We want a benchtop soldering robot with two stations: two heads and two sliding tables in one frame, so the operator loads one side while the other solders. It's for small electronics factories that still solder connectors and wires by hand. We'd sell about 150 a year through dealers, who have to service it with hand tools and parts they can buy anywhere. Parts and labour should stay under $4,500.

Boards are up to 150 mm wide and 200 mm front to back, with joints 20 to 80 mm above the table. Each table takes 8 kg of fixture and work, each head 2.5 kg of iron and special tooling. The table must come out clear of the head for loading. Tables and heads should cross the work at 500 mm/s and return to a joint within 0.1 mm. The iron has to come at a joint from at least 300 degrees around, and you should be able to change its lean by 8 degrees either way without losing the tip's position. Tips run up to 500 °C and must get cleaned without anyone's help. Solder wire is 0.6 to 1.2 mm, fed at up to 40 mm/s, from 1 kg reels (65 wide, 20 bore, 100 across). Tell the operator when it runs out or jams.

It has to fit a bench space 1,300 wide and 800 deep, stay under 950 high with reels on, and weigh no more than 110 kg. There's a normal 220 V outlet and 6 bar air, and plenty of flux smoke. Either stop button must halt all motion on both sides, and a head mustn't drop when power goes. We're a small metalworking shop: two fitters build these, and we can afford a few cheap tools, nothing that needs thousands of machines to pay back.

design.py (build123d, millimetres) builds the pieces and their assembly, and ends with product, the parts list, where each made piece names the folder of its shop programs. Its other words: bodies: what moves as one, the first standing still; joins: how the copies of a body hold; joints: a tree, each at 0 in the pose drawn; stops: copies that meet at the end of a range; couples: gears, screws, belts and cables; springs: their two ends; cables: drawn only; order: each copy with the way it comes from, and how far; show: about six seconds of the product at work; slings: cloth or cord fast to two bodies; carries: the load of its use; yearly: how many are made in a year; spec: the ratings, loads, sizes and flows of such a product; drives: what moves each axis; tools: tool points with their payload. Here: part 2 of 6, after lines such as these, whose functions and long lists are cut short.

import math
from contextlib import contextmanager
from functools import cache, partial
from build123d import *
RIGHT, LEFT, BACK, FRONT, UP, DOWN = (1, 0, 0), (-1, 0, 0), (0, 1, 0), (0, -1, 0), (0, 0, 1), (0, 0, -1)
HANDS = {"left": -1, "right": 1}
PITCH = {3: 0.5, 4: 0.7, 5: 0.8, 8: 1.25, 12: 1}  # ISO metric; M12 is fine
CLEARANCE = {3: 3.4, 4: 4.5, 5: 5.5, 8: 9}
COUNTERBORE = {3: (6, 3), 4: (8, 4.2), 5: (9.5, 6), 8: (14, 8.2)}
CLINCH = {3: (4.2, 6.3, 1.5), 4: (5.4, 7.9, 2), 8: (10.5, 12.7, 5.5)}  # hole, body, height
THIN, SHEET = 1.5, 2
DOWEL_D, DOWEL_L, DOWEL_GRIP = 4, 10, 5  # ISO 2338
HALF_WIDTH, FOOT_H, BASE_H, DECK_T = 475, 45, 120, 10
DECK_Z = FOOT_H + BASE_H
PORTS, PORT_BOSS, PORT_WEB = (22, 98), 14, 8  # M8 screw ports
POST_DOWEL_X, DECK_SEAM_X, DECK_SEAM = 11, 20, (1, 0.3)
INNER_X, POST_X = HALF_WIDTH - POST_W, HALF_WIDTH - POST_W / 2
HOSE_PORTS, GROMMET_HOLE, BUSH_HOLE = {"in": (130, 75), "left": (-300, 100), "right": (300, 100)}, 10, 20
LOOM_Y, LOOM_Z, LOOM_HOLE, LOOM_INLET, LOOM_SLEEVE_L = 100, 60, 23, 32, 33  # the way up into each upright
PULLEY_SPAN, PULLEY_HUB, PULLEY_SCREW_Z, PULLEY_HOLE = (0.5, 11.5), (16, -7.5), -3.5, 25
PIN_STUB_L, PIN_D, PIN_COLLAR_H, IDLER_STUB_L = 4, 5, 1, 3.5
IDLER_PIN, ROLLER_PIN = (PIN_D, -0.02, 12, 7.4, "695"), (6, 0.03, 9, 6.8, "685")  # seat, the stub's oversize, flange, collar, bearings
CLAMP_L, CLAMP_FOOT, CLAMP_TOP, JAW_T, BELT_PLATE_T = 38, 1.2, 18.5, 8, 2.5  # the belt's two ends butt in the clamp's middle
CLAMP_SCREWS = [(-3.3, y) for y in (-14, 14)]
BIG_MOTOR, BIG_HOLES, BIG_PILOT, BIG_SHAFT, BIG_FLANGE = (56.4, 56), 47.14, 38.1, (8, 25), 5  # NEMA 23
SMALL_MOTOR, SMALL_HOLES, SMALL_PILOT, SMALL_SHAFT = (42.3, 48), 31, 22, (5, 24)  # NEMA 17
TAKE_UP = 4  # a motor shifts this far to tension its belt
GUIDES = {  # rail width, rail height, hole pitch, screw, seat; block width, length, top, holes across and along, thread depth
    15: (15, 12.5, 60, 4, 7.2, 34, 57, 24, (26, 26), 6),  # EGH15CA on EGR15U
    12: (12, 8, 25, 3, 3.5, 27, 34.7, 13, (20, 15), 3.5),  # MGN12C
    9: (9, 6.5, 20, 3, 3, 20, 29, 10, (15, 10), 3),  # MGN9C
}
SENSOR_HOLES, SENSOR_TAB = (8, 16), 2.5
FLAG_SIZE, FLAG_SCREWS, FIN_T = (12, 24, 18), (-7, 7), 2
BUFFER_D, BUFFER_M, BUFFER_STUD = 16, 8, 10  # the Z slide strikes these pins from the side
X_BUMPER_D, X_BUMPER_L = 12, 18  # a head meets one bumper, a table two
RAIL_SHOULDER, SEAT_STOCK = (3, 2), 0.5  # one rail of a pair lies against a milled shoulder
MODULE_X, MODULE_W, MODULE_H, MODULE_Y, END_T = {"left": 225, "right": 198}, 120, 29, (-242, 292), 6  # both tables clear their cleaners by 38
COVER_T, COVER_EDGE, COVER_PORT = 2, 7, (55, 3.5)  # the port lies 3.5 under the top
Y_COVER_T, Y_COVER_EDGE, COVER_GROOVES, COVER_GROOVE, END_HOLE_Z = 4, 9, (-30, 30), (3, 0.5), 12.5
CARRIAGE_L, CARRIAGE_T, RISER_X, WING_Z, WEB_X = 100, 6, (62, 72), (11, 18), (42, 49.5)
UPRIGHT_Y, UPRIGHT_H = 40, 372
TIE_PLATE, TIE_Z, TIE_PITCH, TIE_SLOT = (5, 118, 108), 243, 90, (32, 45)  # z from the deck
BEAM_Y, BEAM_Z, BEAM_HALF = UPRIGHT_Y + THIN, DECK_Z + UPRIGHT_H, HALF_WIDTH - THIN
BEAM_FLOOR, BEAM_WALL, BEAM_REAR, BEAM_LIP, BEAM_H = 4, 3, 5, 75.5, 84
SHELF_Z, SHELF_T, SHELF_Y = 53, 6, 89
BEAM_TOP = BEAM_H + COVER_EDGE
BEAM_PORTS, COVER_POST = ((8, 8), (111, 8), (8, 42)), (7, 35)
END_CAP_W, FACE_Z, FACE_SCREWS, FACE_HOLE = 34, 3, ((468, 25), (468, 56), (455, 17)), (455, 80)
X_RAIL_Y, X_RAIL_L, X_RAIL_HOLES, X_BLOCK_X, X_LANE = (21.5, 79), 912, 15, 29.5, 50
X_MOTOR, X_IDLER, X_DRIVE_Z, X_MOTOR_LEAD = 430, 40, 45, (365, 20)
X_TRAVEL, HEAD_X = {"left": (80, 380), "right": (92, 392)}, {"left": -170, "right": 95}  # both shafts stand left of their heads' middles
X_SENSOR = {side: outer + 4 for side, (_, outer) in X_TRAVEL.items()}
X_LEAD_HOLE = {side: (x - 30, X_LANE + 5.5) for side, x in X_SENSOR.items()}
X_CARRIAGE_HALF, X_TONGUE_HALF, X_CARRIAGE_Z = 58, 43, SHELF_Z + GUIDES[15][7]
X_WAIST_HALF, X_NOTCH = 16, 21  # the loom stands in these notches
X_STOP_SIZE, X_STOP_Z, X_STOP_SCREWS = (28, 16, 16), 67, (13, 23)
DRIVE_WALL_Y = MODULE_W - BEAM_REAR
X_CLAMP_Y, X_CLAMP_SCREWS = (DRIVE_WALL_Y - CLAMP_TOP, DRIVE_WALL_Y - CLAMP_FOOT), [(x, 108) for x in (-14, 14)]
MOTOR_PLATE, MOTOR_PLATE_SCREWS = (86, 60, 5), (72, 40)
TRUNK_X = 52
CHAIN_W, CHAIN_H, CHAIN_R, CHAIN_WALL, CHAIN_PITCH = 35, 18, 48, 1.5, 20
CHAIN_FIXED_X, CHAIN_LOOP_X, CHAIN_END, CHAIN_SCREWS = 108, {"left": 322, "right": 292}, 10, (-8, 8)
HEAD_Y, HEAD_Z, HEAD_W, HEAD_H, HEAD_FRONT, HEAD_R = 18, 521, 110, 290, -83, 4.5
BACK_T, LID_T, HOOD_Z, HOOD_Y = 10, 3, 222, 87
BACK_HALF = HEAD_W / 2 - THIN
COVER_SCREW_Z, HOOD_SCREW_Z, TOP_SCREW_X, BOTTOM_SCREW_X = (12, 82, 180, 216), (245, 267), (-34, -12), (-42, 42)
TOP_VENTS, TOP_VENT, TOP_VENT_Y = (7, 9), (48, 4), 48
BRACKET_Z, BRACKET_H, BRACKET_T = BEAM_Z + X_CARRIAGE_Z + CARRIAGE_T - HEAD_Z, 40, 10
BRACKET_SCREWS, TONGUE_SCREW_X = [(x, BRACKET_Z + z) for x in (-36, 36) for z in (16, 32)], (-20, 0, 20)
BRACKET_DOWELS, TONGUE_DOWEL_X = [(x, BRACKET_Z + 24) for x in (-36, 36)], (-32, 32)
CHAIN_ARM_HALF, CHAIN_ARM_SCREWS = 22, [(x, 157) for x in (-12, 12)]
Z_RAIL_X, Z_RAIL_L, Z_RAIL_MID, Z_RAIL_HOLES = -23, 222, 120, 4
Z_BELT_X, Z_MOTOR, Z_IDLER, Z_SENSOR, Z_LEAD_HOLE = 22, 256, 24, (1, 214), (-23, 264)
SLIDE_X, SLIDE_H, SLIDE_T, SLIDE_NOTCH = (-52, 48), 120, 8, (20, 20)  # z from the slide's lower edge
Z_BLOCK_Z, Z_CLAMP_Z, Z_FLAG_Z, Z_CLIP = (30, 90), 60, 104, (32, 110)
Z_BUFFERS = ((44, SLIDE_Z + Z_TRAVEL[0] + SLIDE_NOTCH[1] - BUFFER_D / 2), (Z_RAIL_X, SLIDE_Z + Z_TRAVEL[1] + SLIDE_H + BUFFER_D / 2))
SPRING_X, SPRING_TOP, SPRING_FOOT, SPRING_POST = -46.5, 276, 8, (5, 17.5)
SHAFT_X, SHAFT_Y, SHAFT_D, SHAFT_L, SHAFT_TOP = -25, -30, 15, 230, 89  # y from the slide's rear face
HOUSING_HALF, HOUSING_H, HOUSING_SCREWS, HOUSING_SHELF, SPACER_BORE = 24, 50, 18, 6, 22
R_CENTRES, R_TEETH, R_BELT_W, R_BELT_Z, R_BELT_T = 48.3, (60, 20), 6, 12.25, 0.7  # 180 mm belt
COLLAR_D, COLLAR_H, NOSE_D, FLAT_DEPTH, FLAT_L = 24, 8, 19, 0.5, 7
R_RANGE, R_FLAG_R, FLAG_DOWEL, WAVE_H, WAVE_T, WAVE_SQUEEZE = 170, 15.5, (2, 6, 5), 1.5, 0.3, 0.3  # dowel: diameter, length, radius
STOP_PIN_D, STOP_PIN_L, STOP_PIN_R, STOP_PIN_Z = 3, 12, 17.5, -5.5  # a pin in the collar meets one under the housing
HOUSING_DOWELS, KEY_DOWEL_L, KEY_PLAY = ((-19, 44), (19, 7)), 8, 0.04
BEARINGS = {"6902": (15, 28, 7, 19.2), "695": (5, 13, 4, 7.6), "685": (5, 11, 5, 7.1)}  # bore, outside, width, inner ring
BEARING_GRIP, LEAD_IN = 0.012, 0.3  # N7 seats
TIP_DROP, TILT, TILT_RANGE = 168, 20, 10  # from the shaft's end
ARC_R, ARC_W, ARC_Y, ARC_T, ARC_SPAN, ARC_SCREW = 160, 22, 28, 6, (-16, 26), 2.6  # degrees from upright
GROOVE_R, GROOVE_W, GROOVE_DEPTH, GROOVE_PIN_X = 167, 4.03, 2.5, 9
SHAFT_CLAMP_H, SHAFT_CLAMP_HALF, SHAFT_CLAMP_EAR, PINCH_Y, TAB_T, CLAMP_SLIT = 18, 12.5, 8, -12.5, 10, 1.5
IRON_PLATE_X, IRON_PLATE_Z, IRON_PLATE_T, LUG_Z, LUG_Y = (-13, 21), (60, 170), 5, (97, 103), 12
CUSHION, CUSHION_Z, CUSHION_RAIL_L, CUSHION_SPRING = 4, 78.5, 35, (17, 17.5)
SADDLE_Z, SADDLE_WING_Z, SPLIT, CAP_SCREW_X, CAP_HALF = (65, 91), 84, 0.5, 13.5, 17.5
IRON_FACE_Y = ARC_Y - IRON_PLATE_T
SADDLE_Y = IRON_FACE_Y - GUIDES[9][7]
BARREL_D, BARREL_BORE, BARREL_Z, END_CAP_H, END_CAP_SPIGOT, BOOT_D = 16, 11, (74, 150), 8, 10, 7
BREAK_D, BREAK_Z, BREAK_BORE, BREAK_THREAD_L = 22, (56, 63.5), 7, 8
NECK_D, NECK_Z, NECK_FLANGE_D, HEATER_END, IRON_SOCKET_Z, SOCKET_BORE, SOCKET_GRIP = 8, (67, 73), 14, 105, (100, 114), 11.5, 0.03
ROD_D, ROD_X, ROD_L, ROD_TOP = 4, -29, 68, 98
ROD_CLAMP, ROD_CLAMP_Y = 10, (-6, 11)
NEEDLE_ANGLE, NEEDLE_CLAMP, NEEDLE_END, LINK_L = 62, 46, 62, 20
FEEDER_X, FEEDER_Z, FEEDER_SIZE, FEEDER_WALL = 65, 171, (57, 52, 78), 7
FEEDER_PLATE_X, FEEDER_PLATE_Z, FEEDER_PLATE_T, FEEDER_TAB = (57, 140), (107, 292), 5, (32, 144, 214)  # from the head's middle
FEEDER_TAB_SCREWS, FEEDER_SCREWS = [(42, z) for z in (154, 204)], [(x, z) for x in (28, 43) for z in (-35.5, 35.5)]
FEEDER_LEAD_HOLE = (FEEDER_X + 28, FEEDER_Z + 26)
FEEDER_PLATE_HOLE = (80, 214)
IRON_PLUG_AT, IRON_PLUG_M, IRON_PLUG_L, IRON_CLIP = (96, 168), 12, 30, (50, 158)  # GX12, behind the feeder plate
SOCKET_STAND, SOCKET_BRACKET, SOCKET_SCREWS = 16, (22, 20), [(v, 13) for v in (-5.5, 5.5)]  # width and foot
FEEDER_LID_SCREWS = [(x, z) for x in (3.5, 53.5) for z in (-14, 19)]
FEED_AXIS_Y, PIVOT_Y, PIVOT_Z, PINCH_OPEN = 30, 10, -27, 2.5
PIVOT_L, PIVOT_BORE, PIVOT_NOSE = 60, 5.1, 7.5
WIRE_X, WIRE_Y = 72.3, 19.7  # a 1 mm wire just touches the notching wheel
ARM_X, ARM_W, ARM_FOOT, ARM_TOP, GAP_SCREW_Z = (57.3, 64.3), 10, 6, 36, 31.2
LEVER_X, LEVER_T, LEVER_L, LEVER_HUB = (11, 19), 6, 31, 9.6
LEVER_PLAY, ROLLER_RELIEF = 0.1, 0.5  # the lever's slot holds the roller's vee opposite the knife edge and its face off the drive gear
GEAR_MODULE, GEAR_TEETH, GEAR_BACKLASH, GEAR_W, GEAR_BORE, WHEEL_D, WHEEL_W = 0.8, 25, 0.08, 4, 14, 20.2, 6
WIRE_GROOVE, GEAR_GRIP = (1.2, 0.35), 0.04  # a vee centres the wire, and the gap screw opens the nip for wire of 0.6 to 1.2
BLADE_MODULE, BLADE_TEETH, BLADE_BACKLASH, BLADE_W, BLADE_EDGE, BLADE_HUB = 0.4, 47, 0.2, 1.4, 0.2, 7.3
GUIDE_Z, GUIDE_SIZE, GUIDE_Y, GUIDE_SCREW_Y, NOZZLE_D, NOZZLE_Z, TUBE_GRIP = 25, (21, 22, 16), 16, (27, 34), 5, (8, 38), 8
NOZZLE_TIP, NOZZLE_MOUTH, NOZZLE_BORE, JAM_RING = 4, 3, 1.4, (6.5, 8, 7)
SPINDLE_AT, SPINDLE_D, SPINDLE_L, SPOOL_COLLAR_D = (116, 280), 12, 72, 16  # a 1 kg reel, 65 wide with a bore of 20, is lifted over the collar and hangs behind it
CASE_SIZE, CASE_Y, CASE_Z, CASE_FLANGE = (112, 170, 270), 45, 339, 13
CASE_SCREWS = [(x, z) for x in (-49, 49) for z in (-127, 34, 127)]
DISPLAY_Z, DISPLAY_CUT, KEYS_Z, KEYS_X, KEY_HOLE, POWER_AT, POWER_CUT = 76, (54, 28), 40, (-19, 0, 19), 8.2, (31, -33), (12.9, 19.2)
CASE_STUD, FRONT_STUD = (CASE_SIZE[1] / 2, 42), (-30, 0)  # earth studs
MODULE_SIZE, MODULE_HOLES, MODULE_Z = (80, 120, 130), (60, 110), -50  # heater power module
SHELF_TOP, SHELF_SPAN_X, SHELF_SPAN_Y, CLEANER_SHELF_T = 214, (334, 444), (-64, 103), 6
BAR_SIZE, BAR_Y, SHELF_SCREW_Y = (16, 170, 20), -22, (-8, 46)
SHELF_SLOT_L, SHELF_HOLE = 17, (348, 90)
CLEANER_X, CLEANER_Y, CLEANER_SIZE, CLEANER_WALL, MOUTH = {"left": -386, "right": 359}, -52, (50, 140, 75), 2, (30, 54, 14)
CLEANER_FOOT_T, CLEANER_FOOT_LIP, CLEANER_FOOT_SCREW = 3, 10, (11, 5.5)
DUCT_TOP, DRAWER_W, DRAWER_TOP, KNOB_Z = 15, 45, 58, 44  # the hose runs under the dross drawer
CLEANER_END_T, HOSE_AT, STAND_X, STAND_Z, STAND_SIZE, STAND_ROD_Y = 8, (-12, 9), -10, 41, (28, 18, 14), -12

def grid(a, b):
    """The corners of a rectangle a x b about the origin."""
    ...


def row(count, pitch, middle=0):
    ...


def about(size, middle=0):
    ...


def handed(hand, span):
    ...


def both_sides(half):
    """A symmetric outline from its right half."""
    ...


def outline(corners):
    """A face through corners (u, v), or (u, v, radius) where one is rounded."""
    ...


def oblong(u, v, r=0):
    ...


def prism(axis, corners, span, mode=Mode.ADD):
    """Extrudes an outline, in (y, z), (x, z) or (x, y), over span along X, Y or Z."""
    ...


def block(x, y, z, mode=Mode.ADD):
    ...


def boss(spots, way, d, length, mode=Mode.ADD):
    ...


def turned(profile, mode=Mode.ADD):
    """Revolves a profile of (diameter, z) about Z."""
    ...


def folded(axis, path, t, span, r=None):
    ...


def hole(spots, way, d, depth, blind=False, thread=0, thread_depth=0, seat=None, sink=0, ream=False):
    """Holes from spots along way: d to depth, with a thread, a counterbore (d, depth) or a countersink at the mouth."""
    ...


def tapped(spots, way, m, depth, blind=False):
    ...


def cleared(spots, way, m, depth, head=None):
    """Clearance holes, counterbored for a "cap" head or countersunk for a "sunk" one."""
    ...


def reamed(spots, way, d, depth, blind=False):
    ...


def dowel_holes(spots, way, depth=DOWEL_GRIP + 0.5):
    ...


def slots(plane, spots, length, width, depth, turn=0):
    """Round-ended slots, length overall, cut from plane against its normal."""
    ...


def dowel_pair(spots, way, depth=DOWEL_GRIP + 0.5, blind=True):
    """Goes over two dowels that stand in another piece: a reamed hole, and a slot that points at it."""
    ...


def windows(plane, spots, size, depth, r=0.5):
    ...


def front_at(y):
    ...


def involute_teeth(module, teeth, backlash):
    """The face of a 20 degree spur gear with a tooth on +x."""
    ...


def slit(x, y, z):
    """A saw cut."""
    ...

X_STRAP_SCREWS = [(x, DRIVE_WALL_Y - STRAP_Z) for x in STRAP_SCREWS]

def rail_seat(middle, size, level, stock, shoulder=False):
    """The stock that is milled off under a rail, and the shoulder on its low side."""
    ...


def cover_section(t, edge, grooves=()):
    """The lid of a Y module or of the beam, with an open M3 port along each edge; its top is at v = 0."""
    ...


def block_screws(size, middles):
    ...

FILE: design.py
def make_tie_plate():
    t, d, h = TIE_PLATE
    with BuildPart() as part:
        prism("X", oblong(about(d), about(h), 2), about(t))
        cleared([(t / 2, (PORTS[0] - PORTS[1]) / 2, z) for z in about(TIE_PITCH)], LEFT, 4, t)
        slots(Plane.YZ.offset(t / 2), [(TIE_SLOT[0], z) for z in about(TIE_PITCH)], TIE_SLOT[1], CLEARANCE[4], t)
    return part.part


def beam_section(stock):
    """A closed cell under the rail shelf, and an open trench behind it for the belts."""
    rear = DRIVE_WALL_Y
    with BuildSketch() as section:
        add(outline([(0, 0, 0.5), (MODULE_W, 0, 1), (MODULE_W, BEAM_H, 0.5), (rear, BEAM_H, 0.5), (rear, BEAM_FLOOR), (SHELF_Y, BEAM_FLOOR, 0.5), (SHELF_Y, SHELF_Z, 1),
                     (BEAM_WALL, SHELF_Z, 1), (BEAM_WALL, BEAM_LIP, 0.5), (0, BEAM_LIP, 0.5)]))
        add(outline(oblong((BEAM_WALL, SHELF_Y - BEAM_WALL), (BEAM_FLOOR, SHELF_Z - SHELF_T), 1)), mode=Mode.SUBTRACT)
        for y in X_RAIL_Y:
            rail_seat(y, 15, SHELF_Z, stock, y == X_RAIL_Y[0])
        with Locations(*BEAM_PORTS):
            RectangleRounded(11, 11, 3)
            Circle((4 - PITCH[4]) / 2, mode=Mode.SUBTRACT)
    return section.sketch


def x_rail_screws():
    return [(x, y) for y in X_RAIL_Y for x in row(X_RAIL_HOLES, GUIDES[15][2])]


def x_stops(side):
    """Where each of a head's two stop blocks has its face, and which way the block runs from there."""
    return [(x + way * (CLAMP_L / 2 + X_BUMPER_L), way) for x, way in zip(handed(HANDS[side], X_TRAVEL[side]), (-1, 1))]


def x_stop_screws(side):
    return [(x + way * u, MODULE_W, X_STOP_Z) for x, way in x_stops(side) for u in X_STOP_SCREWS]


BEAM_BOLTS, BEAM_DOWELS = ([(x, UPRIGHT_Y + v - BEAM_Y) for x in about(2 * half) for v in PORTS] for half in (POST_X, POST_X - POST_DOWEL_X))


def make_beam(stock=0):
    with BuildPart() as part:
        with BuildSketch(Plane.YZ):
            add(beam_section(stock))
        extrude(amount=BEAM_HALF, both=True)
        tapped([(*p, SHELF_Z) for p in x_rail_screws() + [(0, X_LANE)]], DOWN, 4, SHELF_T)
        cleared([(*p, 0) for p in BEAM_BOLTS], UP, 8, BEAM_FLOOR)
        for pair in (BEAM_DOWELS[:2], BEAM_DOWELS[2:]):
            dowel_pair([(*p, 0) for p in pair], UP, BEAM_FLOOR, False)
        hole([(*p, SHELF_Z + RAIL_SHOULDER[1]) for p in BEAM_BOLTS[::2]], DOWN, 14, SHELF_T + RAIL_SHOULDER[1])
        for side, h in HANDS.items():
            tapped([(h * BEAM_HALF, *p) for p in BEAM_PORTS], (-h, 0, 0), 4, 9, True)
            tapped([(h * x, 0, z) for x, z in FACE_SCREWS], BACK, 3, BEAM_WALL)
            cleared(x_stop_screws(side), FRONT, 4, BEAM_REAR, "sunk")
            tapped([(h * (X_SENSOR[side] - x), X_LANE, SHELF_Z) for x in SENSOR_HOLES], DOWN, 3, SHELF_T)
            tapped([(h * X_MOTOR + u, MODULE_W, X_DRIVE_Z + v) for u, v in grid(*MOTOR_PLATE_SCREWS)], FRONT, 4, BEAM_REAR)
            reamed([(h * X_IDLER, MODULE_W, X_DRIVE_Z)], FRONT, IDLER_PIN[0], BEAM_REAR)
            hole([(h * X_MOTOR, MODULE_W, X_DRIVE_Z)], FRONT, PULLEY_HOLE, BEAM_REAR)
            hole([(h * X_MOTOR_LEAD[0], MODULE_W, X_MOTOR_LEAD[1])], FRONT, GROMMET_HOLE, MODULE_W - SHELF_Y + BEAM_WALL)
            hole([(h * POST_X, LOOM_Y - BEAM_Y, 0)], UP, LOOM_HOLE, BEAM_FLOOR)
            hole([(h * TRUNK_X, X_LANE, SHELF_Z)], DOWN, BUSH_HOLE, SHELF_T)
            hole([(h * X_LEAD_HOLE[side][0], X_LEAD_HOLE[side][1], SHELF_Z)], DOWN, GROMMET_HOLE, SHELF_T)
    return part.part


def make_beam_cover():
    with BuildPart() as part:
        with BuildSketch(Plane.YZ):
            add(cover_section(COVER_T, COVER_EDGE, COVER_GROOVES))
        extrude(amount=BEAM_HALF, both=True)
        for h in (-1, 1):
            tapped([(h * BEAM_HALF, y, -COVER_PORT[1]) for y in about(2 * COVER_PORT[0])], (-h, 0, 0), 3, 9, True)
            hole([(h * TRUNK_X, X_LANE - MODULE_W / 2, 0)], DOWN, BUSH_HOLE, COVER_T)
            hole([(h * CHAIN_FIXED_X, X_LANE - MODULE_W / 2 + y, 0) for y in CHAIN_SCREWS], DOWN, CLINCH[3][0], COVER_T)
    return part.part


def make_beam_face():
    """Its ears close the ends of the slot that the carriages run in."""
    ear = HALF_WIDTH - END_CAP_W
    with BuildPart() as part:
        prism("Y", both_sides([(HALF_WIDTH, FACE_Z, 1), (HALF_WIDTH, BEAM_TOP, 1), (ear + 1, BEAM_TOP, 1), (ear + 1, BEAM_LIP, 1)]), (-THIN, 0))
        cleared([(h * x, -THIN, z) for h in (-1, 1) for x, z in FACE_SCREWS], BACK, 3, THIN)
        hole([(h * FACE_HOLE[0], -THIN, FACE_HOLE[1]) for h in (-1, 1)], BACK, 6, THIN)  # shows the carriage at the end of its travel
    return part.part


def make_beam_end(hand):
    top = BEAM_TOP + THIN + THIN
    path = [(hand * THIN, 0), (hand * THIN, top), (hand * (THIN - END_CAP_W), top)]
    with BuildPart() as part:
        folded("Y", path[::hand], THIN, (0, MODULE_W))
        cleared([(0, *p) for p in BEAM_PORTS], (hand, 0, 0), 4, THIN)
        cleared([(0, y, BEAM_TOP - COVER_PORT[1]) for y in about(2 * COVER_PORT[0], MODULE_W / 2)], (hand, 0, 0), 3, THIN)
    return part.part


def make_motor_plate():
    w, h, t = MOTOR_PLATE
    with BuildPart() as part:
        with BuildSketch():
            RectangleRounded(w, h, 3)
            Circle((BIG_PILOT + 0.3) / 2, mode=Mode.SUBTRACT)
        extrude(amount=t)
        slots(Plane.XY.offset(t), grid(*MOTOR_PLATE_SCREWS), CLEARANCE[4] + TAKE_UP, CLEARANCE[4], t)
        cleared([(*p, t) for p in grid(BIG_HOLES, BIG_HOLES)], DOWN, 4, t, "sunk")
    return part.part


X_BLOCKS = [(x, y) for x in (-X_BLOCK_X, X_BLOCK_X) for y in X_RAIL_Y]
TONGUE_Y, X_BLOCK_SEAT = HEAD_Y + BACK_T - BEAM_Y, (8, 2.5)


def make_x_carriage():
    front, rear, tail, (near, far) = BEAM_WALL + 1.5, X_CLAMP_Y[0] + 1, CLAMP_L / 2 + 2, about(X_NOTCH, X_LANE)
    half = [(X_TONGUE_HALF, TONGUE_Y, 1), (X_TONGUE_HALF, front, 3.5), (X_CARRIAGE_HALF, front, 2), (X_CARRIAGE_HALF, near, 2), (X_WAIST_HALF, near, 3.5), (X_WAIST_HALF, far, 3.5),
            (X_CARRIAGE_HALF, far, 2), (X_CARRIAGE_HALF, rear, 2), (tail, rear, 6), (tail, X_CLAMP_Y[1], 2)]
    with BuildPart() as part:
        prism("Z", both_sides(half), (0, CARRIAGE_T))
        hole([(*p, CARRIAGE_T) for p in block_screws(15, X_BLOCKS)], DOWN, CLEARANCE[4], CARRIAGE_T, seat=X_BLOCK_SEAT)
        cleared([(*p, CARRIAGE_T) for p in X_CLAMP_SCREWS + X_STRAP_SCREWS + [(x, X_LANE) for x in FLAG_SCREWS]], DOWN, 3, CARRIAGE_T, "cap")
        reamed([(x, TONGUE_Y + BRACKET_T / 2, CARRIAGE_T) for x in TONGUE_DOWEL_X], DOWN, DOWEL_D, CARRIAGE_T)
        cleared([(x, TONGUE_Y + BRACKET_T / 2, CARRIAGE_T) for x in TONGUE_SCREW_X], DOWN, 4, CARRIAGE_T)
    return part.part


# ================================================================ heads
def make_head_bracket():
    with BuildPart() as part:
        prism("Y", oblong(about(2 * X_TONGUE_HALF), (BRACKET_Z, BRACKET_Z + BRACKET_H), 1), (BACK_T, BACK_T + BRACKET_T))
        cleared([(x, BACK_T + BRACKET_T, z) for x, z in BRACKET_SCREWS], FRONT, 5, BRACKET_T)
        tapped([(x, BACK_T + BRACKET_T / 2, BRACKET_Z) for x in TONGUE_SCREW_X], UP, 4, 12, True)
        dowel_pair([(x, BACK_T + BRACKET_T / 2, BRACKET_Z) for x in TONGUE_DOWEL_X], UP)
        dowel_holes([(x, BACK_T, z) for x, z in BRACKET_DOWELS], BACK)
    return part.part


def z_rail_screws():
    return [(Z_RAIL_X, z) for z in row(Z_RAIL_HOLES, GUIDES[15][2], Z_RAIL_MID)]


def make_back_plate():
    face = lambda spots: [(x, 0, z) for x, z in spots]
    with BuildPart() as part:
        block(about(2 * BACK_HALF), (0, BACK_T), (LID_T, HEAD_H - LID_T))
        slots(front_at(0), [(Z_BELT_X, Z_MOTOR)], BIG_PILOT + 0.3 + TAKE_UP, BIG_PILOT + 0.3, BACK_T, 90)
        slots(front_at(0), [(Z_BELT_X + u, Z_MOTOR + v) for u, v in grid(BIG_HOLES, BIG_HOLES)], CLEARANCE[4] + TAKE_UP, CLEARANCE[4], BACK_T, 90)
        tapped(face(z_rail_screws() + [(SPRING_X, SPRING_TOP)] + CHAIN_ARM_SCREWS + [(h * x, z) for h in (-1, 1) for x, z in FEEDER_TAB_SCREWS]), BACK, 4, BACK_T)
        tapped(face(BRACKET_SCREWS), BACK, 5, BACK_T)
        dowel_pair(face(BRACKET_DOWELS), BACK, BACK_T, False)
        tapped(face(Z_BUFFERS), BACK, BUFFER_M, BACK_T)
        tapped(face((Z_SENSOR[0], Z_SENSOR[1] - z) for z in SENSOR_HOLES), BACK, 3, BACK_T)
        reamed(face([(Z_BELT_X, Z_IDLER)]), BACK, IDLER_PIN[0], BACK_T)
        hole(face([Z_LEAD_HOLE]), BACK, BUSH_HOLE, BACK_T)
        for h in (-1, 1):
            tapped([(h * BACK_HALF, BACK_T / 2, z) for z in COVER_SCREW_Z + HOOD_SCREW_Z], (-h, 0, 0), 3, 6, True)
        tapped([(x, BACK_T / 2, HEAD_H - LID_T) for x in TOP_SCREW_X], DOWN, 3, 6.5, True)
        tapped([(x, BACK_T / 2, LID_T) for x in BOTTOM_SCREW_X], UP, 3, 6.5, True)
    return part.part


def make_head_cover():
    half = HEAD_W / 2
    with BuildPart() as part:
        folded("Z", [(-half, BACK_T), (-half, HEAD_FRONT), (half, HEAD_FRONT), (half, BACK_T)], THIN, (0, HEAD_H), HEAD_R)
        block(about(HEAD_W), (-0.5, BACK_T), (HOOD_Z - 0.5, HEAD_H), Mode.SUBTRACT)  # for the motor hood
        for h in (-1, 1):
            cleared([(h * half, BACK_T / 2, z) for z in COVER_SCREW_Z], (-h, 0, 0), 3, THIN)
    return part.part


def make_motor_hood():
    half = HEAD_W / 2
    with BuildPart() as part:
        folded("Z", [(half, 0), (half, HOOD_Y), (-half, HOOD_Y), (-half, 0)], THIN, (HOOD_Z, HEAD_H))
        slots(front_at(HOOD_Y - THIN), [(x, (HOOD_Z + HEAD_H) / 2) for x in row(9, 9)], 40, 4, THIN, 90)
        for h in (-1, 1):
            cleared([(h * half, BACK_T / 2, z) for z in HOOD_SCREW_Z], (-h, 0, 0), 3, THIN)
    return part.part


def lid_outline(rear, r):
    half, front = BACK_HALF - 0.2, HEAD_FRONT + THIN + 0.2
    return both_sides([(half, front, HEAD_R), (half, rear, r)])


def make_head_top():
    with BuildPart() as part:
        prism("Z", lid_outline(HOOD_Y - THIN - 0.2, THIN), (0, LID_T))
        cleared([(x, BACK_T / 2, LID_T) for x in TOP_SCREW_X], DOWN, 3, LID_T)
        slots(Plane.XY.offset(LID_T), [(x, TOP_VENT_Y) for x in row(*TOP_VENTS)], *TOP_VENT, LID_T, 90)
    return part.part


def make_head_bottom():
    with BuildPart() as part:
        prism("Z", lid_outline(BACK_T, 1), (0, LID_T))
        cleared([(x, BACK_T / 2, 0) for x in BOTTOM_SCREW_X], UP, 3, LID_T)
        hole([(SHAFT_X, SHAFT_Y - GUIDES[15][7], 0)], UP, COLLAR_D + 2, LID_T)
    return part.part


CHAIN_ARM_Z = BEAM_Z + BEAM_TOP + 2 * CHAIN_R - CHAIN_H - HEAD_Z
CHAIN_Y = BEAM_Y + X_LANE - HEAD_Y


def make_chain_arm():
    with BuildPart() as part:
        folded("X", [(CHAIN_Y + CHAIN_W / 2 + 2, CHAIN_ARM_Z), (BACK_T, CHAIN_ARM_Z), (BACK_T, CHAIN_ARM_SCREWS[0][1] - 10)], SHEET, about(2 * CHAIN_ARM_HALF))
        cleared([(x, BACK_T, z) for x, z in CHAIN_ARM_SCREWS], BACK, 4, SHEET)
        hole([(0, CHAIN_Y + y, CHAIN_ARM_Z) for y in CHAIN_SCREWS], DOWN, CLINCH[3][0], SHEET)
    return part.part


Z_BLOCK_SCREWS = block_screws(15, [(Z_RAIL_X, z) for z in Z_BLOCK_Z])
Z_SMALL_SCREWS = [(Z_BELT_X + x, Z_CLAMP_Z + z) for x, z in CLAMP_SCREWS] + [(Z_SENSOR[0], Z_FLAG_Z + z) for z in FLAG_SCREWS]
HOUSING_BOLTS = [(x, Z_BLOCK_Z[0]) for x in about(2 * HOUSING_SCREWS, SHAFT_X)]
R_FLAG_Z = SHAFT_TOP + THIN / 2


def make_z_slide():
    face = lambda spots: [(x, -SLIDE_T, z) for x, z in spots]
    left, right = SLIDE_X
    with BuildPart() as part:
        prism("Y", [(left, 0, 2), (SLIDE_NOTCH[0], 0, 2), (*SLIDE_NOTCH, 6), (right, SLIDE_NOTCH[1], 2), (right, SLIDE_H, 2), (left, SLIDE_H, 2)], (-SLIDE_T, 0))
        cleared(face(Z_BLOCK_SCREWS), BACK, 4, SLIDE_T, "cap")
        cleared(face(Z_SMALL_SCREWS), BACK, 3, SLIDE_T, "cap")
        tapped(face(HOUSING_BOLTS), BACK, 5, SLIDE_T)
        reamed(face((SHAFT_X + x, z) for x, z in HOUSING_DOWELS), BACK, DOWEL_D, SLIDE_T)
        tapped(face([(SPRING_X, SPRING_FOOT)]), BACK, 4, SLIDE_T)
        tapped(face([(SHAFT_X + x, R_FLAG_Z) for x in SENSOR_HOLES] + [Z_CLIP]), BACK, 3, SLIDE_T)
    return part.part


def make_r_housing():
    """One bore for both 6902 bearings and their spacer, and a shelf that the R motor hangs from."""
    seat, depth, shelf = BEARINGS["6902"][1] - BEARING_GRIP, -SHAFT_Y - SLIDE_T, HOUSING_H - HOUSING_SHELF
    with BuildPart() as part:
        prism("Z", oblong(about(2 * HOUSING_HALF), about(2 * depth), 1), (0, HOUSING_H))
        prism("Z", oblong((0, R_CENTRES + 23), about(2 * depth), 1), (shelf, HOUSING_H))
        top = Plane.XY.offset(HOUSING_H)
        slots(top, [(R_CENTRES, 0)], SMALL_PILOT + 2.3, SMALL_PILOT + 0.3, HOUSING_SHELF)
        slots(top, [(R_CENTRES + u, v) for u, v in grid(SMALL_HOLES, SMALL_HOLES)], CLEARANCE[3] + 2, CLEARANCE[3], HOUSING_SHELF)
        reamed([(0, 0, 0)], UP, seat, HOUSING_H)
        reamed([(0, 0, HOUSING_H)], DOWN, seat, 2 * LEAD_IN)
        tapped([(0, -depth, HOUSING_H / 2)], BACK, 4, depth - seat / 2 + 1)
        cleared([(x - SHAFT_X, -depth, z) for x, z in HOUSING_BOLTS], BACK, 5, 2 * depth, "cap")
        dowel_pair([(x, depth, z) for x, z in HOUSING_DOWELS], FRONT)
        reamed([(0, -STOP_PIN_R, 0)], UP, STOP_PIN_D, STOP_PIN_L + STOP_PIN_Z - STOP_PIN_D / 2 + 0.5, True)
    return part.part


SPACER_D, SPACER_GROOVE = BEARINGS["6902"][1] - 0.06, (26, 5)


def make_r_spacer():
    """Both outer rings stop on it; a set screw in its groove holds it in the housing."""
    half, (floor, width) = HOUSING_H / 2 - BEARINGS["6902"][2], SPACER_GROOVE
    upper = [(floor, width / 2), (SPACER_D, width / 2), (SPACER_D, half - LEAD_IN), (SPACER_D - 2 * LEAD_IN, half), (SPACER_BORE, half)]
    with BuildPart() as part:
        turned(upper + [(d, -z) for d, z in reversed(upper)])
    return part.part


COLLAR_SCREW_Z = -COLLAR_H / 2 - 0.5
R_FLATS = (COLLAR_SCREW_Z - WAVE_H, HOUSING_H + 4.5)
KEYWAY_X = SHAFT_CLAMP_HALF - KEY_DOWEL_L - 0.2


def make_r_shaft():
    low = SHAFT_TOP - SHAFT_L
    with BuildPart() as part:
        turned([(0, low), (SHAFT_D - 1, low), (SHAFT_D, low + 0.5), (SHAFT_D, SHAFT_TOP - 0.5), (SHAFT_D - 1, SHAFT_TOP), (0, SHAFT_TOP)])
        for z in R_FLATS:  # for the set screws of collar and pulley
            block(about(SHAFT_D), (-SHAFT_D, FLAT_DEPTH - SHAFT_D / 2), about(FLAT_L, z), Mode.SUBTRACT)
        slots(Plane.YZ.offset(-KEYWAY_X), [(0, low)], SHAFT_CLAMP_H + DOWEL_D + KEY_PLAY, DOWEL_D + KEY_PLAY, SHAFT_D / 2, 90)  # sets the iron's height and angle
        tapped([(0, 0, SHAFT_TOP)], DOWN, 5, 10.5, True)
        reamed([(0, -FLAG_DOWEL[2], SHAFT_TOP)], DOWN, FLAG_DOWEL[0], FLAG_DOWEL[1] - THIN + 0.5, True)
    return part.part


def make_r_collar():
    bore = SHAFT_D + 0.02
    with BuildPart() as part:
        turned([(bore + 0.6, -COLLAR_H), (COLLAR_D - 0.6, -COLLAR_H), (COLLAR_D, 0.3 - COLLAR_H), (COLLAR_D, -1), (NOSE_D, -1), (NOSE_D, 0), (bore + 0.6, 0), (bore, -0.3), (bore, 0.3 - COLLAR_H)])
        tapped([(0, -COLLAR_D / 2, COLLAR_SCREW_Z)], BACK, 4, 6)
        reamed([(0, COLLAR_D / 2, STOP_PIN_Z + WAVE_H)], FRONT, STOP_PIN_D, 6)
    return part.part


def make_r_flag():
    """Half a disc, whose edge is home: light or dark says on which side of it the shaft stands."""
    with BuildPart() as part:
        with BuildSketch():
            Circle(R_FLAG_R)
            Rectangle(R_FLAG_R, 2 * R_FLAG_R, align=(Align.MAX, Align.CENTER), mode=Mode.SUBTRACT)
            Circle(SHAFT_D / 2)
        extrude(amount=THIN)
        cleared([(0, 0, THIN)], DOWN, 5, THIN)
        hole([(0, -FLAG_DOWEL[2], THIN)], DOWN, FLAG_DOWEL[0], THIN, ream=True)
    return part.part


# ================================================================ iron mount
def on_arc(degrees, radius=ARC_R):
    return radius * math.sin(math.radians(degrees)), radius * math.cos(math.radians(degrees))


ARC_BOLTS = [on_arc(a) for a in (-ARC_SCREW, ARC_SCREW)]
GROOVE_PIN_ANGLE = math.degrees(math.asin(GROOVE_PIN_X / GROOVE_R))
GROOVE_PINS, GROOVE_PIN_GRIP = [on_arc(a, GROOVE_R) for a in about(2 * GROOVE_PIN_ANGLE)], KEY_DOWEL_L - GROOVE_DEPTH + 0.3


def make_shaft_clamp():
    half, ear, top = SHAFT_CLAMP_HALF, SHAFT_CLAMP_EAR, TIP_DROP + SHAFT_CLAMP_H
    with BuildPart() as part:
        prism("Z", both_sides([(ear, PINCH_Y - 5, 1), (ear, PINCH_Y + 4.5, 2), (half, PINCH_Y + 4.5, 1), (half, ARC_Y, 1)]), (TIP_DROP, top))
        prism("Z", oblong(about(2 * half), (ARC_Y - TAB_T, ARC_Y), 1), (ARC_R - ARC_W / 2 + 1, TIP_DROP))
        reamed([(0, 0, top)], DOWN, SHAFT_D, SHAFT_CLAMP_H)
        slit(about(CLAMP_SLIT), (PINCH_Y - 5, 0), (TIP_DROP, top))
        hole([(ear, PINCH_Y, top - SHAFT_CLAMP_H / 2)], LEFT, 4 - PITCH[4], 2 * ear, thread=4, thread_depth=2 * ear, seat=(CLEARANCE[4], ear))
        cleared([(x, ARC_Y - TAB_T, z) for x, z in ARC_BOLTS], BACK, 4, TAB_T)
        dowel_holes([(x, ARC_Y, z) for x, z in GROOVE_PINS], FRONT, GROOVE_PIN_GRIP + 0.5)
        reamed([(-half, 0, top - SHAFT_CLAMP_H / 2)], RIGHT, DOWEL_D, half - SHAFT_D / 2 + 1)
    return part.part


def make_arc():
    """Curved about the tip, and led by two pins in its groove, so that the iron tilts without the tip leaving the R axis."""
    reach, inner, outer = ARC_SCREW + TILT_RANGE, ARC_R - ARC_W / 2, ARC_R + ARC_W / 2
    with BuildPart() as part:
        with BuildSketch(front_at(ARC_Y + ARC_T)) as sketch:
            with BuildLine():
                for radius in (inner, outer):
                    ThreePointArc(*[on_arc(a, radius) for a in (ARC_SPAN[0], 0, ARC_SPAN[1])])
                for a in ARC_SPAN:
                    Line(on_arc(a, inner), on_arc(a, outer))
            make_face()
            fillet(sketch.vertices(), 2)
            SlotArc(Edge.make_three_point_arc(*[on_arc(a) for a in (-reach, 0, reach)]), 4.2, mode=Mode.SUBTRACT)
        extrude(amount=ARC_T)
        with BuildSketch(front_at(ARC_Y + GROOVE_DEPTH)):
            end = GROOVE_PIN_ANGLE + TILT_RANGE + 0.5
            SlotArc(Edge.make_three_point_arc(*[on_arc(a, GROOVE_R) for a in (-end, 0, end)]), GROOVE_W)
        extrude(amount=GROOVE_DEPTH, mode=Mode.SUBTRACT)
        tapped([(x, ARC_Y, z) for x, z in (on_arc(TILT + a) for a in (-ARC_SCREW, ARC_SCREW))], BACK, 4, ARC_T)
    return part.part


def make_iron_plate():
    with BuildPart() as part:
        prism("Y", oblong(IRON_PLATE_X, IRON_PLATE_Z, 2), (IRON_FACE_Y, ARC_Y))
        block(IRON_PLATE_X, (LUG_Y, IRON_FACE_Y), LUG_Z)
        cleared([(x, IRON_FACE_Y, z) for x, z in ARC_BOLTS], BACK, 4, IRON_PLATE_T, "sunk")
        tapped([(0, IRON_FACE_Y, z) for z in row(2, GUIDES[9][2], CUSHION_Z)], BACK, 3, IRON_PLATE_T)
        cleared([(*CUSHION_SPRING, LUG_Z[1])], DOWN, 3, LUG_Z[1] - LUG_Z[0])
    return part.part


SADDLE_MID = sum(SADDLE_Z) / 2
SADDLE_SEAT = 3.5  # under the heads of the screws into the guide block


def make_iron_saddle():
    """Rides on the cushion slide; one wing takes the needle's rod, the other the spring."""
    left, step, right = ROD_X - 5, -CAP_HALF - 4, IRON_PLATE_X[1]
    with BuildPart() as part:
        prism("Z", [(left, -6, 2), (step, -6, 1), (step, SPLIT, 3), (right, SPLIT, 1), (right, IRON_FACE_Y - 1, 1), (13, IRON_FACE_Y - 1, 0.5), (13, SADDLE_Y, 3), (left, SADDLE_Y, 2)], SADDLE_Z)
        block((0, right), (SADDLE_Y, IRON_FACE_Y), (SADDLE_WING_Z, SADDLE_Z[1]), Mode.SUBTRACT)
        boss([(0, 0, SADDLE_Z[0])], UP, BARREL_D, SADDLE_Z[1] - SADDLE_Z[0], Mode.SUBTRACT)
        hole([(x, SPLIT, z) for x, z in block_screws(9, [(0, CUSHION_Z)])], BACK, CLEARANCE[3], SADDLE_Y - SPLIT, seat=(COUNTERBORE[3][0], SADDLE_Y - SPLIT - SADDLE_SEAT))
        tapped([(x, SPLIT, CUSHION_Z) for x in about(2 * CAP_SCREW_X)], BACK, 3, 8.5, True)
        tapped([(*CUSHION_SPRING, SADDLE_WING_Z)], DOWN, 3, 8, True)
        hole([(ROD_X, 0, SADDLE_Z[1])], DOWN, ROD_D + 0.1, SADDLE_Z[1] - SADDLE_Z[0])
        tapped([(ROD_X, -6, SADDLE_MID)], BACK, 3, 5)
    return part.part


CAP_T = 11


def make_iron_cap():
    with BuildPart() as part:
        prism("Z", both_sides([(CAP_HALF, -CAP_T, 1), (CAP_HALF, -SPLIT, 0.5)]), about(20, CUSHION_Z))
        boss([(0, 0, SADDLE_Z[0])], UP, BARREL_D, SADDLE_Z[1] - SADDLE_Z[0], Mode.SUBTRACT)
        cleared([(x, -CAP_T, CUSHION_Z) for x in about(2 * CAP_SCREW_X)], BACK, 3, CAP_T - SPLIT, "cap")
    return part.part


END_CAP_SCREW_Z = BARREL_Z[1] - END_CAP_SPIGOT / 2


def make_iron_barrel():
    low, high = BARREL_Z
    with BuildPart() as part:
        turned([(BARREL_BORE, low), (BARREL_D - 1, low), (BARREL_D, low + 0.5), (BARREL_D, high - 0.3), (BARREL_D - 0.6, high), (BARREL_BORE, high)])
        tapped([(0, 0, low)], UP, 12, BREAK_THREAD_L + 2, True)  # for the heat break
        hole([(0, 0, high)], DOWN, SOCKET_BORE, high - IRON_SOCKET_Z[0], True, ream=True)  # the heater's socket is pushed down to its end
        for h in (-1, 1):
            tapped([(h * BARREL_D / 2, 0, END_CAP_SCREW_Z)], (-h, 0, 0), 3, 3.5)
    return part.part


BREAK_THREAD = (BARREL_Z[0] + 2, BARREL_Z[0] + BREAK_THREAD_L)

def make_heat_break():
    """The heater screws into its collar. Its neck has a wall of 0.5 and passes 0.03 W/K, which keeps saddle and guide under 70 C."""
    (low, collar), (neck, flange), seat, (relief, top) = BREAK_Z, NECK_Z, BARREL_Z[0], BREAK_THREAD
    with BuildPart() as part:
        turned([(BREAK_BORE, low), (BREAK_D - 1, low), (BREAK_D, low + 0.5), (BREAK_D, collar - 0.5), (BREAK_D - 1, collar), (NECK_FLANGE_D, collar), (NECK_FLANGE_D, neck), (NECK_D, neck), (NECK_D, flange),
                (NECK_FLANGE_D, flange), (NECK_FLANGE_D, seat), (10.5, seat), (10.5, relief), (12, relief), (12, top - 0.7), (10.6, top), (BREAK_BORE, top)])
        tapped([(0, 0, low)], UP, 12, 6.5, True)
    return part.part


def make_iron_end_cap():
    spigot = SOCKET_BORE - 0.1
    with BuildPart() as part:
        turned([(BOOT_D, -END_CAP_SPIGOT), (spigot - 1, -END_CAP_SPIGOT), (spigot, 0.5 - END_CAP_SPIGOT), (spigot, 0), (BARREL_D, 0), (BARREL_D, END_CAP_H - 1.5), (BARREL_D - 3, END_CAP_H), (BOOT_D, END_CAP_H)])
    return part.part


def make_rod(length):
    with BuildPart() as part:
        Cylinder(ROD_D / 2, length, align=(Align.CENTER, Align.CENTER, Align.MIN))
    return part.part


def make_rod_clamp():
    """A screw in its front locks the rod or needle; one in its back lets it swivel on the link."""
    front, back = ROD_CLAMP_Y
    with BuildPart() as part:
        block(about(ROD_CLAMP), ROD_CLAMP_Y, about(ROD_CLAMP))
        hole([(0, 0, ROD_CLAMP / 2)], DOWN, ROD_D + 0.1, ROD_CLAMP)
        tapped([(0, front, 0)], BACK, 3, back - front)
    return part.part


def make_needle_link():
    with BuildPart() as part:
        with BuildSketch():
            SlotCenterToCenter(LINK_L, ROD_CLAMP)
        extrude(amount=SHEET)
        cleared([(x, 0, SHEET) for x in about(LINK_L)], DOWN, 3, SHEET)
    return part.part


# ================================================================ wire feeder
FEED_FACE = FEEDER_SIZE[0] - FEEDER_WALL


def make_feeder_frame(hand):
    w, d, h = FEEDER_SIZE
    inward = (-hand, 0, 0)
    throw = LEVER_T / 2 / math.cos(math.radians(PINCH_OPEN)) + (h / 2 + PIVOT_Z) * math.tan(math.radians(PINCH_OPEN))
    with BuildPart() as part:
        prism("Y", oblong(handed(hand, (0, w)), about(h), 1), (0, d))
        prism("Y", oblong(handed(hand, (FEEDER_WALL, FEED_FACE)), about(h - 2 * FEEDER_WALL), 6.5), (0, d), Mode.SUBTRACT)
        block(handed(hand, (0, FEEDER_WALL + 1)), (8, d), about(SMALL_MOTOR[0] + 1.7), Mode.SUBTRACT)  # the motor slides in here
        block(handed(hand, (LEVER_X[0] - LEVER_PLAY, LEVER_X[1] + LEVER_PLAY)), (0, PIVOT_Y + throw), (-h / 2, PIVOT_Z), Mode.SUBTRACT)
        hole([(hand * w, FEED_AXIS_Y, 0)], inward, SMALL_PILOT + 0.2, FEEDER_WALL)
        cleared([(hand * w, FEED_AXIS_Y + y, z) for y, z in grid(SMALL_HOLES, SMALL_HOLES)], inward, 3, FEEDER_WALL, "sunk")
        tapped([(hand * w, y, z) for y in GUIDE_SCREW_Y for z in (-GUIDE_Z, GUIDE_Z)], inward, 3, FEEDER_WALL + 1)
        hole([(hand * w, PIVOT_Y, PIVOT_Z)], inward, PIVOT_BORE, w)
        tapped([(hand * x, 0, z) for x, z in FEEDER_LID_SCREWS], BACK, 3, 5, True)
        tapped([(hand * x, d, z) for x, z in FEEDER_SCREWS], FRONT, 3, 8.5, True)
    return part.part


def make_feeder_lid():
    w, _, h = FEEDER_SIZE
    a, b, notch = LEVER_X[0] - 2, LEVER_X[1] + 4, 13 - h / 2
    with BuildPart() as part:
        prism("Y", [(0, -h / 2, 1), (a, -h / 2), (a, notch, 1), (b, notch, 1), (b, -h / 2), (w, -h / 2, 1), (w, h / 2, 1), (0, h / 2, 1)], about(SHEET))
        cleared([(x, -SHEET / 2, z) for x, z in FEEDER_LID_SCREWS], BACK, 3, SHEET)
        hole([(46, -SHEET / 2, PIVOT_Z - 2)], BACK, 6, SHEET)  # to oil the pivot
    return part.part


def make_feeder_plate():
    (inner, outer), (low, high), (tab, tab_low, tab_high) = FEEDER_PLATE_X, FEEDER_PLATE_Z, FEEDER_TAB
    face = lambda spots: [(x, -FEEDER_PLATE_T / 2, z) for x, z in spots]
    with BuildPart() as part:
        prism("Y", [(inner, low, 2), (outer - 12, low, 2), (outer - 12, tab_low - 12, 3), (outer, tab_low, 3), (outer, high, 2), (inner, high, 2), (inner, tab_high, 2), (tab, tab_high, 2), (tab, tab_low, 2), (inner, tab_low, 2)], about(FEEDER_PLATE_T))
        cleared(face(FEEDER_TAB_SCREWS), BACK, 4, FEEDER_PLATE_T)
        cleared(face((FEEDER_X + x, FEEDER_Z + z) for x, z in FEEDER_SCREWS), BACK, 3, FEEDER_PLATE_T)
        cleared(face([SPINDLE_AT]), BACK, 5, FEEDER_PLATE_T)
        hole(face([FEEDER_LEAD_HOLE]), BACK, GROMMET_HOLE, FEEDER_PLATE_T)
        hole(face([FEEDER_PLATE_HOLE]), BACK, 4, FEEDER_PLATE_T)
        tapped(face([IRON_CLIP] + [(IRON_PLUG_AT[0] - u, IRON_PLUG_AT[1] + v) for v, u in SOCKET_SCREWS]), BACK, 3, FEEDER_PLATE_T)
    return part.part


def make_socket_bracket():
    """Holds the iron's socket, whose axis is z, off the feeder plate."""
    w, foot = SOCKET_BRACKET
    with BuildPart() as part:
        folded("X", [(w / 2, 0), (-SOCKET_STAND, 0), (-SOCKET_STAND, -foot)], SHEET, about(w))
        hole([(0, 0, 0)], DOWN, IRON_PLUG_M + 0.2, SHEET)
        cleared([(v, -SOCKET_STAND, -u) for v, u in SOCKET_SCREWS], BACK, 3, SHEET)
    return part.part


ARM_T = ARM_X[1] - ARM_X[0]


PIVOT_FLATS = ((0, ARM_T), (ARM_X[1] - LEVER_X[1], ARM_X[1] - LEVER_X[0]))


def make_pivot_shaft():
    with BuildPart() as part:
        boss([(0, 0, 0)], UP, PIN_D, PIVOT_L)
        for span in PIVOT_FLATS:  # for the set screws of arm and lever
            block(about(PIN_D), (-PIN_D, FLAT_DEPTH - PIN_D / 2), span, Mode.SUBTRACT)
    return part.part


def make_pinch_arm():
    half, foot = ARM_W / 2, PIVOT_Z - ARM_FOOT
    with BuildPart() as part:
        prism("X", [(-PIVOT_NOSE, foot, 2), (half, foot, 2), (half, ARM_TOP, 2), (-half, ARM_TOP, 2), (-half, PIVOT_Z + 12, 6), (-PIVOT_NOSE, PIVOT_Z + 5, 2)], about(ARM_T))
        hole([(ARM_T / 2, 0, PIVOT_Z)], LEFT, PIVOT_BORE, ARM_T)
        reamed([(ARM_T / 2, 0, 0)], LEFT, ROLLER_PIN[0], ARM_T)
        tapped([(0, -PIVOT_NOSE, PIVOT_Z)], BACK, 3, 6)
        hole([(0, -ARM_W / 2, GUIDE_Z)], BACK, 4.2, ARM_W)
        tapped([(0, -ARM_W / 2, GAP_SCREW_Z)], BACK, 3, ARM_W)
    return part.part


def make_release_lever():
    t = LEVER_X[1] - LEVER_X[0]
    with BuildPart() as part:
        prism("X", [(LEVER_HUB / 2, LEVER_HUB / 2, 3), (LEVER_HUB / 2, -1, 1), (LEVER_T / 2, -4, 3), (LEVER_T / 2, -LEVER_L, 2), (-LEVER_T / 2, -LEVER_L, 2), (-LEVER_T / 2, -9, 3), (-PIVOT_NOSE, -4, 2), (-PIVOT_NOSE, LEVER_HUB / 2, 2)], about(t))
        hole([(t / 2, 0, 0)], LEFT, PIVOT_BORE, t)
        tapped([(0, -PIVOT_NOSE, 0)], BACK, 3, 6)
    return part.part


def make_feed_gear():
    with BuildPart() as part:
        with BuildSketch():
            add(involute_teeth(GEAR_MODULE, GEAR_TEETH, GEAR_BACKLASH))
        extrude(amount=GEAR_W)
        turned([(0, 0), (GEAR_BORE + 0.6, 0), (GEAR_BORE, 0.3), (GEAR_BORE, GEAR_W - 0.3), (GEAR_BORE + 0.6, GEAR_W), (0, GEAR_W)], Mode.SUBTRACT)
    return part.part


BLADE_D, BLADE_MID, WHEEL_HUB_D = BLADE_MODULE * (BLADE_TEETH + 2), GEAR_W + WHEEL_W / 2, 16


def make_notching_wheel():
    """Its hardened rim is a toothed knife edge, which drives the wire and pricks it to the core, so that the flux does not spit; z runs from the gear's inner face."""
    seat, top, (low, high), edge = GEAR_BORE + GEAR_GRIP, GEAR_W + WHEEL_W, about(BLADE_W, BLADE_MID), about(BLADE_EDGE, BLADE_MID)
    with BuildPart() as part:
        with BuildSketch(Plane.XY.offset(low)):
            add(involute_teeth(BLADE_MODULE, BLADE_TEETH, BLADE_BACKLASH))
        extrude(amount=BLADE_W)
        bevel = (edge[0] - low) / (BLADE_D - WHEEL_HUB_D)
        turned([(0, low), (WHEEL_HUB_D, low), (BLADE_D + 0.2, edge[0] + 0.2 * bevel), (BLADE_D + 0.2, edge[1] - 0.2 * bevel), (WHEEL_HUB_D, high), (0, high)], Mode.INTERSECT)
        turned([(0, -BLADE_HUB), (seat - 1, -BLADE_HUB), (seat, 0.5 - BLADE_HUB), (seat, GEAR_W), (WHEEL_HUB_D, GEAR_W), (WHEEL_HUB_D, top - 0.5), (WHEEL_HUB_D - 1, top), (0, top)])
        reamed([(0, 0, -BLADE_HUB)], UP, SMALL_SHAFT[0], BLADE_HUB + top)
        tapped([(0, -seat / 2, -BLADE_HUB / 2)], BACK, 3, 5.5)
    return part.part


def make_pinch_roller():
    seat, top, bore = GEAR_BORE + GEAR_GRIP, GEAR_W + WHEEL_W, BEARINGS["685"][1] - BEARING_GRIP
    (low, high), floor, face = about(WIRE_GROOVE[0], BLADE_MID), WHEEL_D - 2 * WIRE_GROOVE[1], GEAR_W + ROLLER_RELIEF
    with BuildPart() as part:
        turned([(bore, 0), (seat - 0.6, 0), (seat, 0.3), (seat, GEAR_W), (WHEEL_HUB_D, GEAR_W), (WHEEL_HUB_D, face), (WHEEL_D, face), (WHEEL_D, low), (floor, BLADE_MID), (WHEEL_D, high),
                (WHEEL_D, top - 0.3), (WHEEL_D - 0.6, top), (bore + 0.6, top), (bore, top - 0.3)])
    return part.part


def make_guide_block():
    w, d, h = GUIDE_SIZE
    wire = WIRE_X - FEEDER_SIZE[0]
    with BuildPart() as part:
        prism("X", oblong((GUIDE_Y, GUIDE_Y + d), about(h), 1), (0, w))
        cleared([(w, y, 0) for y in GUIDE_SCREW_Y], LEFT, 3, w, "cap")
        hole([(wire, WIRE_Y, h / 2)], DOWN, NOZZLE_D + 0.1, h)
        tapped([(w, WIRE_Y, 0)], LEFT, 3, w - wire - 1.5)
        tapped([(sum(ARM_X) / 2 - FEEDER_SIZE[0], GUIDE_Y, 0)], BACK, 3, 6.5, True)  # for the spring's screw
    return part.part


def make_wire_nozzle():
    low, high = NOZZLE_Z
    with BuildPart() as part:
        turned([(0, low), (NOZZLE_TIP, low), (NOZZLE_D, low + 2), (NOZZLE_D, high - 0.3), (NOZZLE_D - 0.6, high), (0, high)])
        hole([(0, 0, high)], DOWN, 3 - PITCH[3], 20, True, 3, TUBE_GRIP)  # the PTFE tube screws in
        hole([(0, 0, low)], UP, NOZZLE_BORE, 10, True, sink=NOZZLE_MOUTH)
    return part.part


def make_spool_spindle():
    with BuildPart() as part:
        turned([(0, 0), (20, 0), (20, 2.5), (19, 3), (SPINDLE_D, 3), (SPINDLE_D, SPINDLE_L - 0.5), (SPINDLE_D - 1, SPINDLE_L), (0, SPINDLE_L)])
        for z, way in ((0, UP), (SPINDLE_L, DOWN)):
            tapped([(0, 0, z)], way, 5, 13, True)
    return part.part


def make_spool_collar():
    with BuildPart() as part:
        turned([(CLEARANCE[5], 0), (SPOOL_COLLAR_D, 0), (SPOOL_COLLAR_D, 4), (SPOOL_COLLAR_D - 2, 5), (CLEARANCE[5], 5)])
    return part.part


# ================================================================ temperature controllers
CASE_INSIDE = (SHEET, CASE_SIZE[1] - SHEET)
CASE_BOLTS = [(UPRIGHT_Y + v - CASE_Y, DECK_Z + z - CASE_Z) for v in PORTS for z in about(TIE_PITCH, TIE_Z)]


def make_case_half(inner, hand=1):
    """One side wall with its flanges, and the case's top (inner half) or bottom (outer half)."""
    w, _, h = CASE_SIZE
    side, end = (-hand, 1) if inner else (hand, -1)
    wall, inward, (front, back) = side * w / 2, (-side, 0, 0), CASE_INSIDE
    lip = wall - side * CASE_FLANGE
    with BuildPart() as part:
        folded("Y", [(wall, -end * h / 2), (wall, end * h / 2), (side * (THIN + 0.3 - w / 2), end * h / 2)][:: side * end], THIN, (front + 3.5, back - 3.5))
        folded("Z", [(lip, front), (wall, front), (wall, back), (lip, back)][::side], THIN, handed(end, (2 - h / 2, h / 2 - 3.5)))
        block(handed(side, (THIN + 0.3 - w / 2, w / 2 - 3.5)), CASE_INSIDE, handed(end, (h / 2 - THIN, h / 2)))
        if not inner:
            slots(Plane.YZ.offset(max(wall, wall - side * THIN)), [(y, z) for y in row(8, 12, sum(CASE_INSIDE) / 2) for z in (-80, 80)], 50, 4, THIN, 90)
        for y, way in ((front, BACK), (back, FRONT)):
            hole([(x, y, z) for x, z in CASE_SCREWS if x * side > 0], way, CLINCH[3][0], THIN)
        hole([(wall, *CASE_STUD)], inward, 4, THIN)
        if inner:
            hole([(wall, *p) for p in CASE_BOLTS], inward, CLINCH[4][0], THIN)
            hole([(wall, LOOM_Y - CASE_Y, DECK_Z + TIE_Z - CASE_Z)], inward, BUSH_HOLE, THIN)
    return part.part


def make_case_front():
    with BuildPart() as part:
        prism("Y", oblong(about(CASE_SIZE[0]), about(CASE_SIZE[2]), 1), (0, SHEET))
        windows(front_at(0), [(0, DISPLAY_Z)], DISPLAY_CUT, SHEET)
        windows(front_at(0), [POWER_AT], POWER_CUT, SHEET, 0.2)
        hole([(x, 0, KEYS_Z) for x in KEYS_X], BACK, KEY_HOLE, SHEET)
        hole([(FRONT_STUD[0], 0, FRONT_STUD[1])], BACK, 4, SHEET)
        cleared([(x, 0, z) for x, z in CASE_SCREWS], BACK, 3, SHEET)
    return part.part


def make_case_back():
    with BuildPart() as part:
        prism("Y", oblong(about(CASE_SIZE[0]), about(CASE_SIZE[2]), 1), (0, SHEET))
        slots(front_at(0), [(0, z) for z in row(7, 10, 80)], 64, 4, SHEET)
        cleared([(x, 0, z) for x, z in CASE_SCREWS], BACK, 3, SHEET)
        cleared([(x, 0, MODULE_Z + z) for x, z in grid(*MODULE_HOLES)], BACK, 4, SHEET)
    return part.part


# ================================================================ tip cleaners
BAR_X = INNER_X - BAR_SIZE[0] / 2
CLEANER_SCREW_Y = (CLEANER_END_T / 2, CLEANER_SIZE[1] - CLEANER_END_T / 2)
CLEANER_FOOT_SCREWS = [(CLEANER_FOOT_SCREW[0], y) for y in (-CLEANER_FOOT_SCREW[1], CLEANER_SIZE[1] + CLEANER_FOOT_SCREW[1])]
DRAWER_Y = (CLEANER_END_T, CLEANER_SIZE[1])


def make_shelf_bar():
    w, length, h = BAR_SIZE
    with BuildPart() as part:
        block(about(w), (BAR_Y, BAR_Y + length), about(h))
        cleared([(w / 2, UPRIGHT_Y + v, 0) for v in PORTS], LEFT, 5, w)
        tapped([(0, y, h / 2) for y in SHELF_SCREW_Y], DOWN, 4, 11.5, True)
    return part.part


def make_cleaner_shelf():
    """Turned over for the other side; each side uses its own pair of holes."""
    t = CLEANER_SHELF_T
    with BuildPart() as part:
        prism("Z", oblong(SHELF_SPAN_X, SHELF_SPAN_Y, 2), about(t))
        slots(Plane.XY.offset(t / 2), [(BAR_X - SHELF_SLOT_L / 2, y) for y in SHELF_SCREW_Y], SHELF_SLOT_L + CLEARANCE[4], CLEARANCE[4], t)
        hole([(*SHELF_HOLE, t / 2)], DOWN, 5, t)
        tapped([(abs(x + u), CLEANER_Y + y, t / 2) for x in CLEANER_X.values() for u, y in CLEANER_FOOT_SCREWS], DOWN, 3, t)
    return part.part


def make_cleaner_foot():
    w, length, _ = CLEANER_SIZE
    with BuildPart() as part:
        prism("Z", oblong(about(w), (-CLEANER_FOOT_LIP, length + CLEANER_FOOT_LIP), 2), (-CLEANER_FOOT_T, 0))
        cleared([(*p, 0) for p in CLEANER_FOOT_SCREWS], DOWN, 3, CLEANER_FOOT_T)
        cleared([(0, y, -CLEANER_FOOT_T) for y in CLEANER_SCREW_Y], UP, 3, CLEANER_FOOT_T, "sunk")
    return part.part


def make_hose_duct():
    """Keeps solder off the hose, and the drawer slides on it."""
    half = DRAWER_W / 2
    with BuildPart() as part:
        folded("Y", [(half, CLEANER_WALL), (half, DUCT_TOP), (-half, DUCT_TOP), (-half, CLEANER_WALL)], THIN, (CLEANER_END_T + 0.3, CLEANER_SIZE[1] - CLEANER_END_T - 0.3))
    return part.part
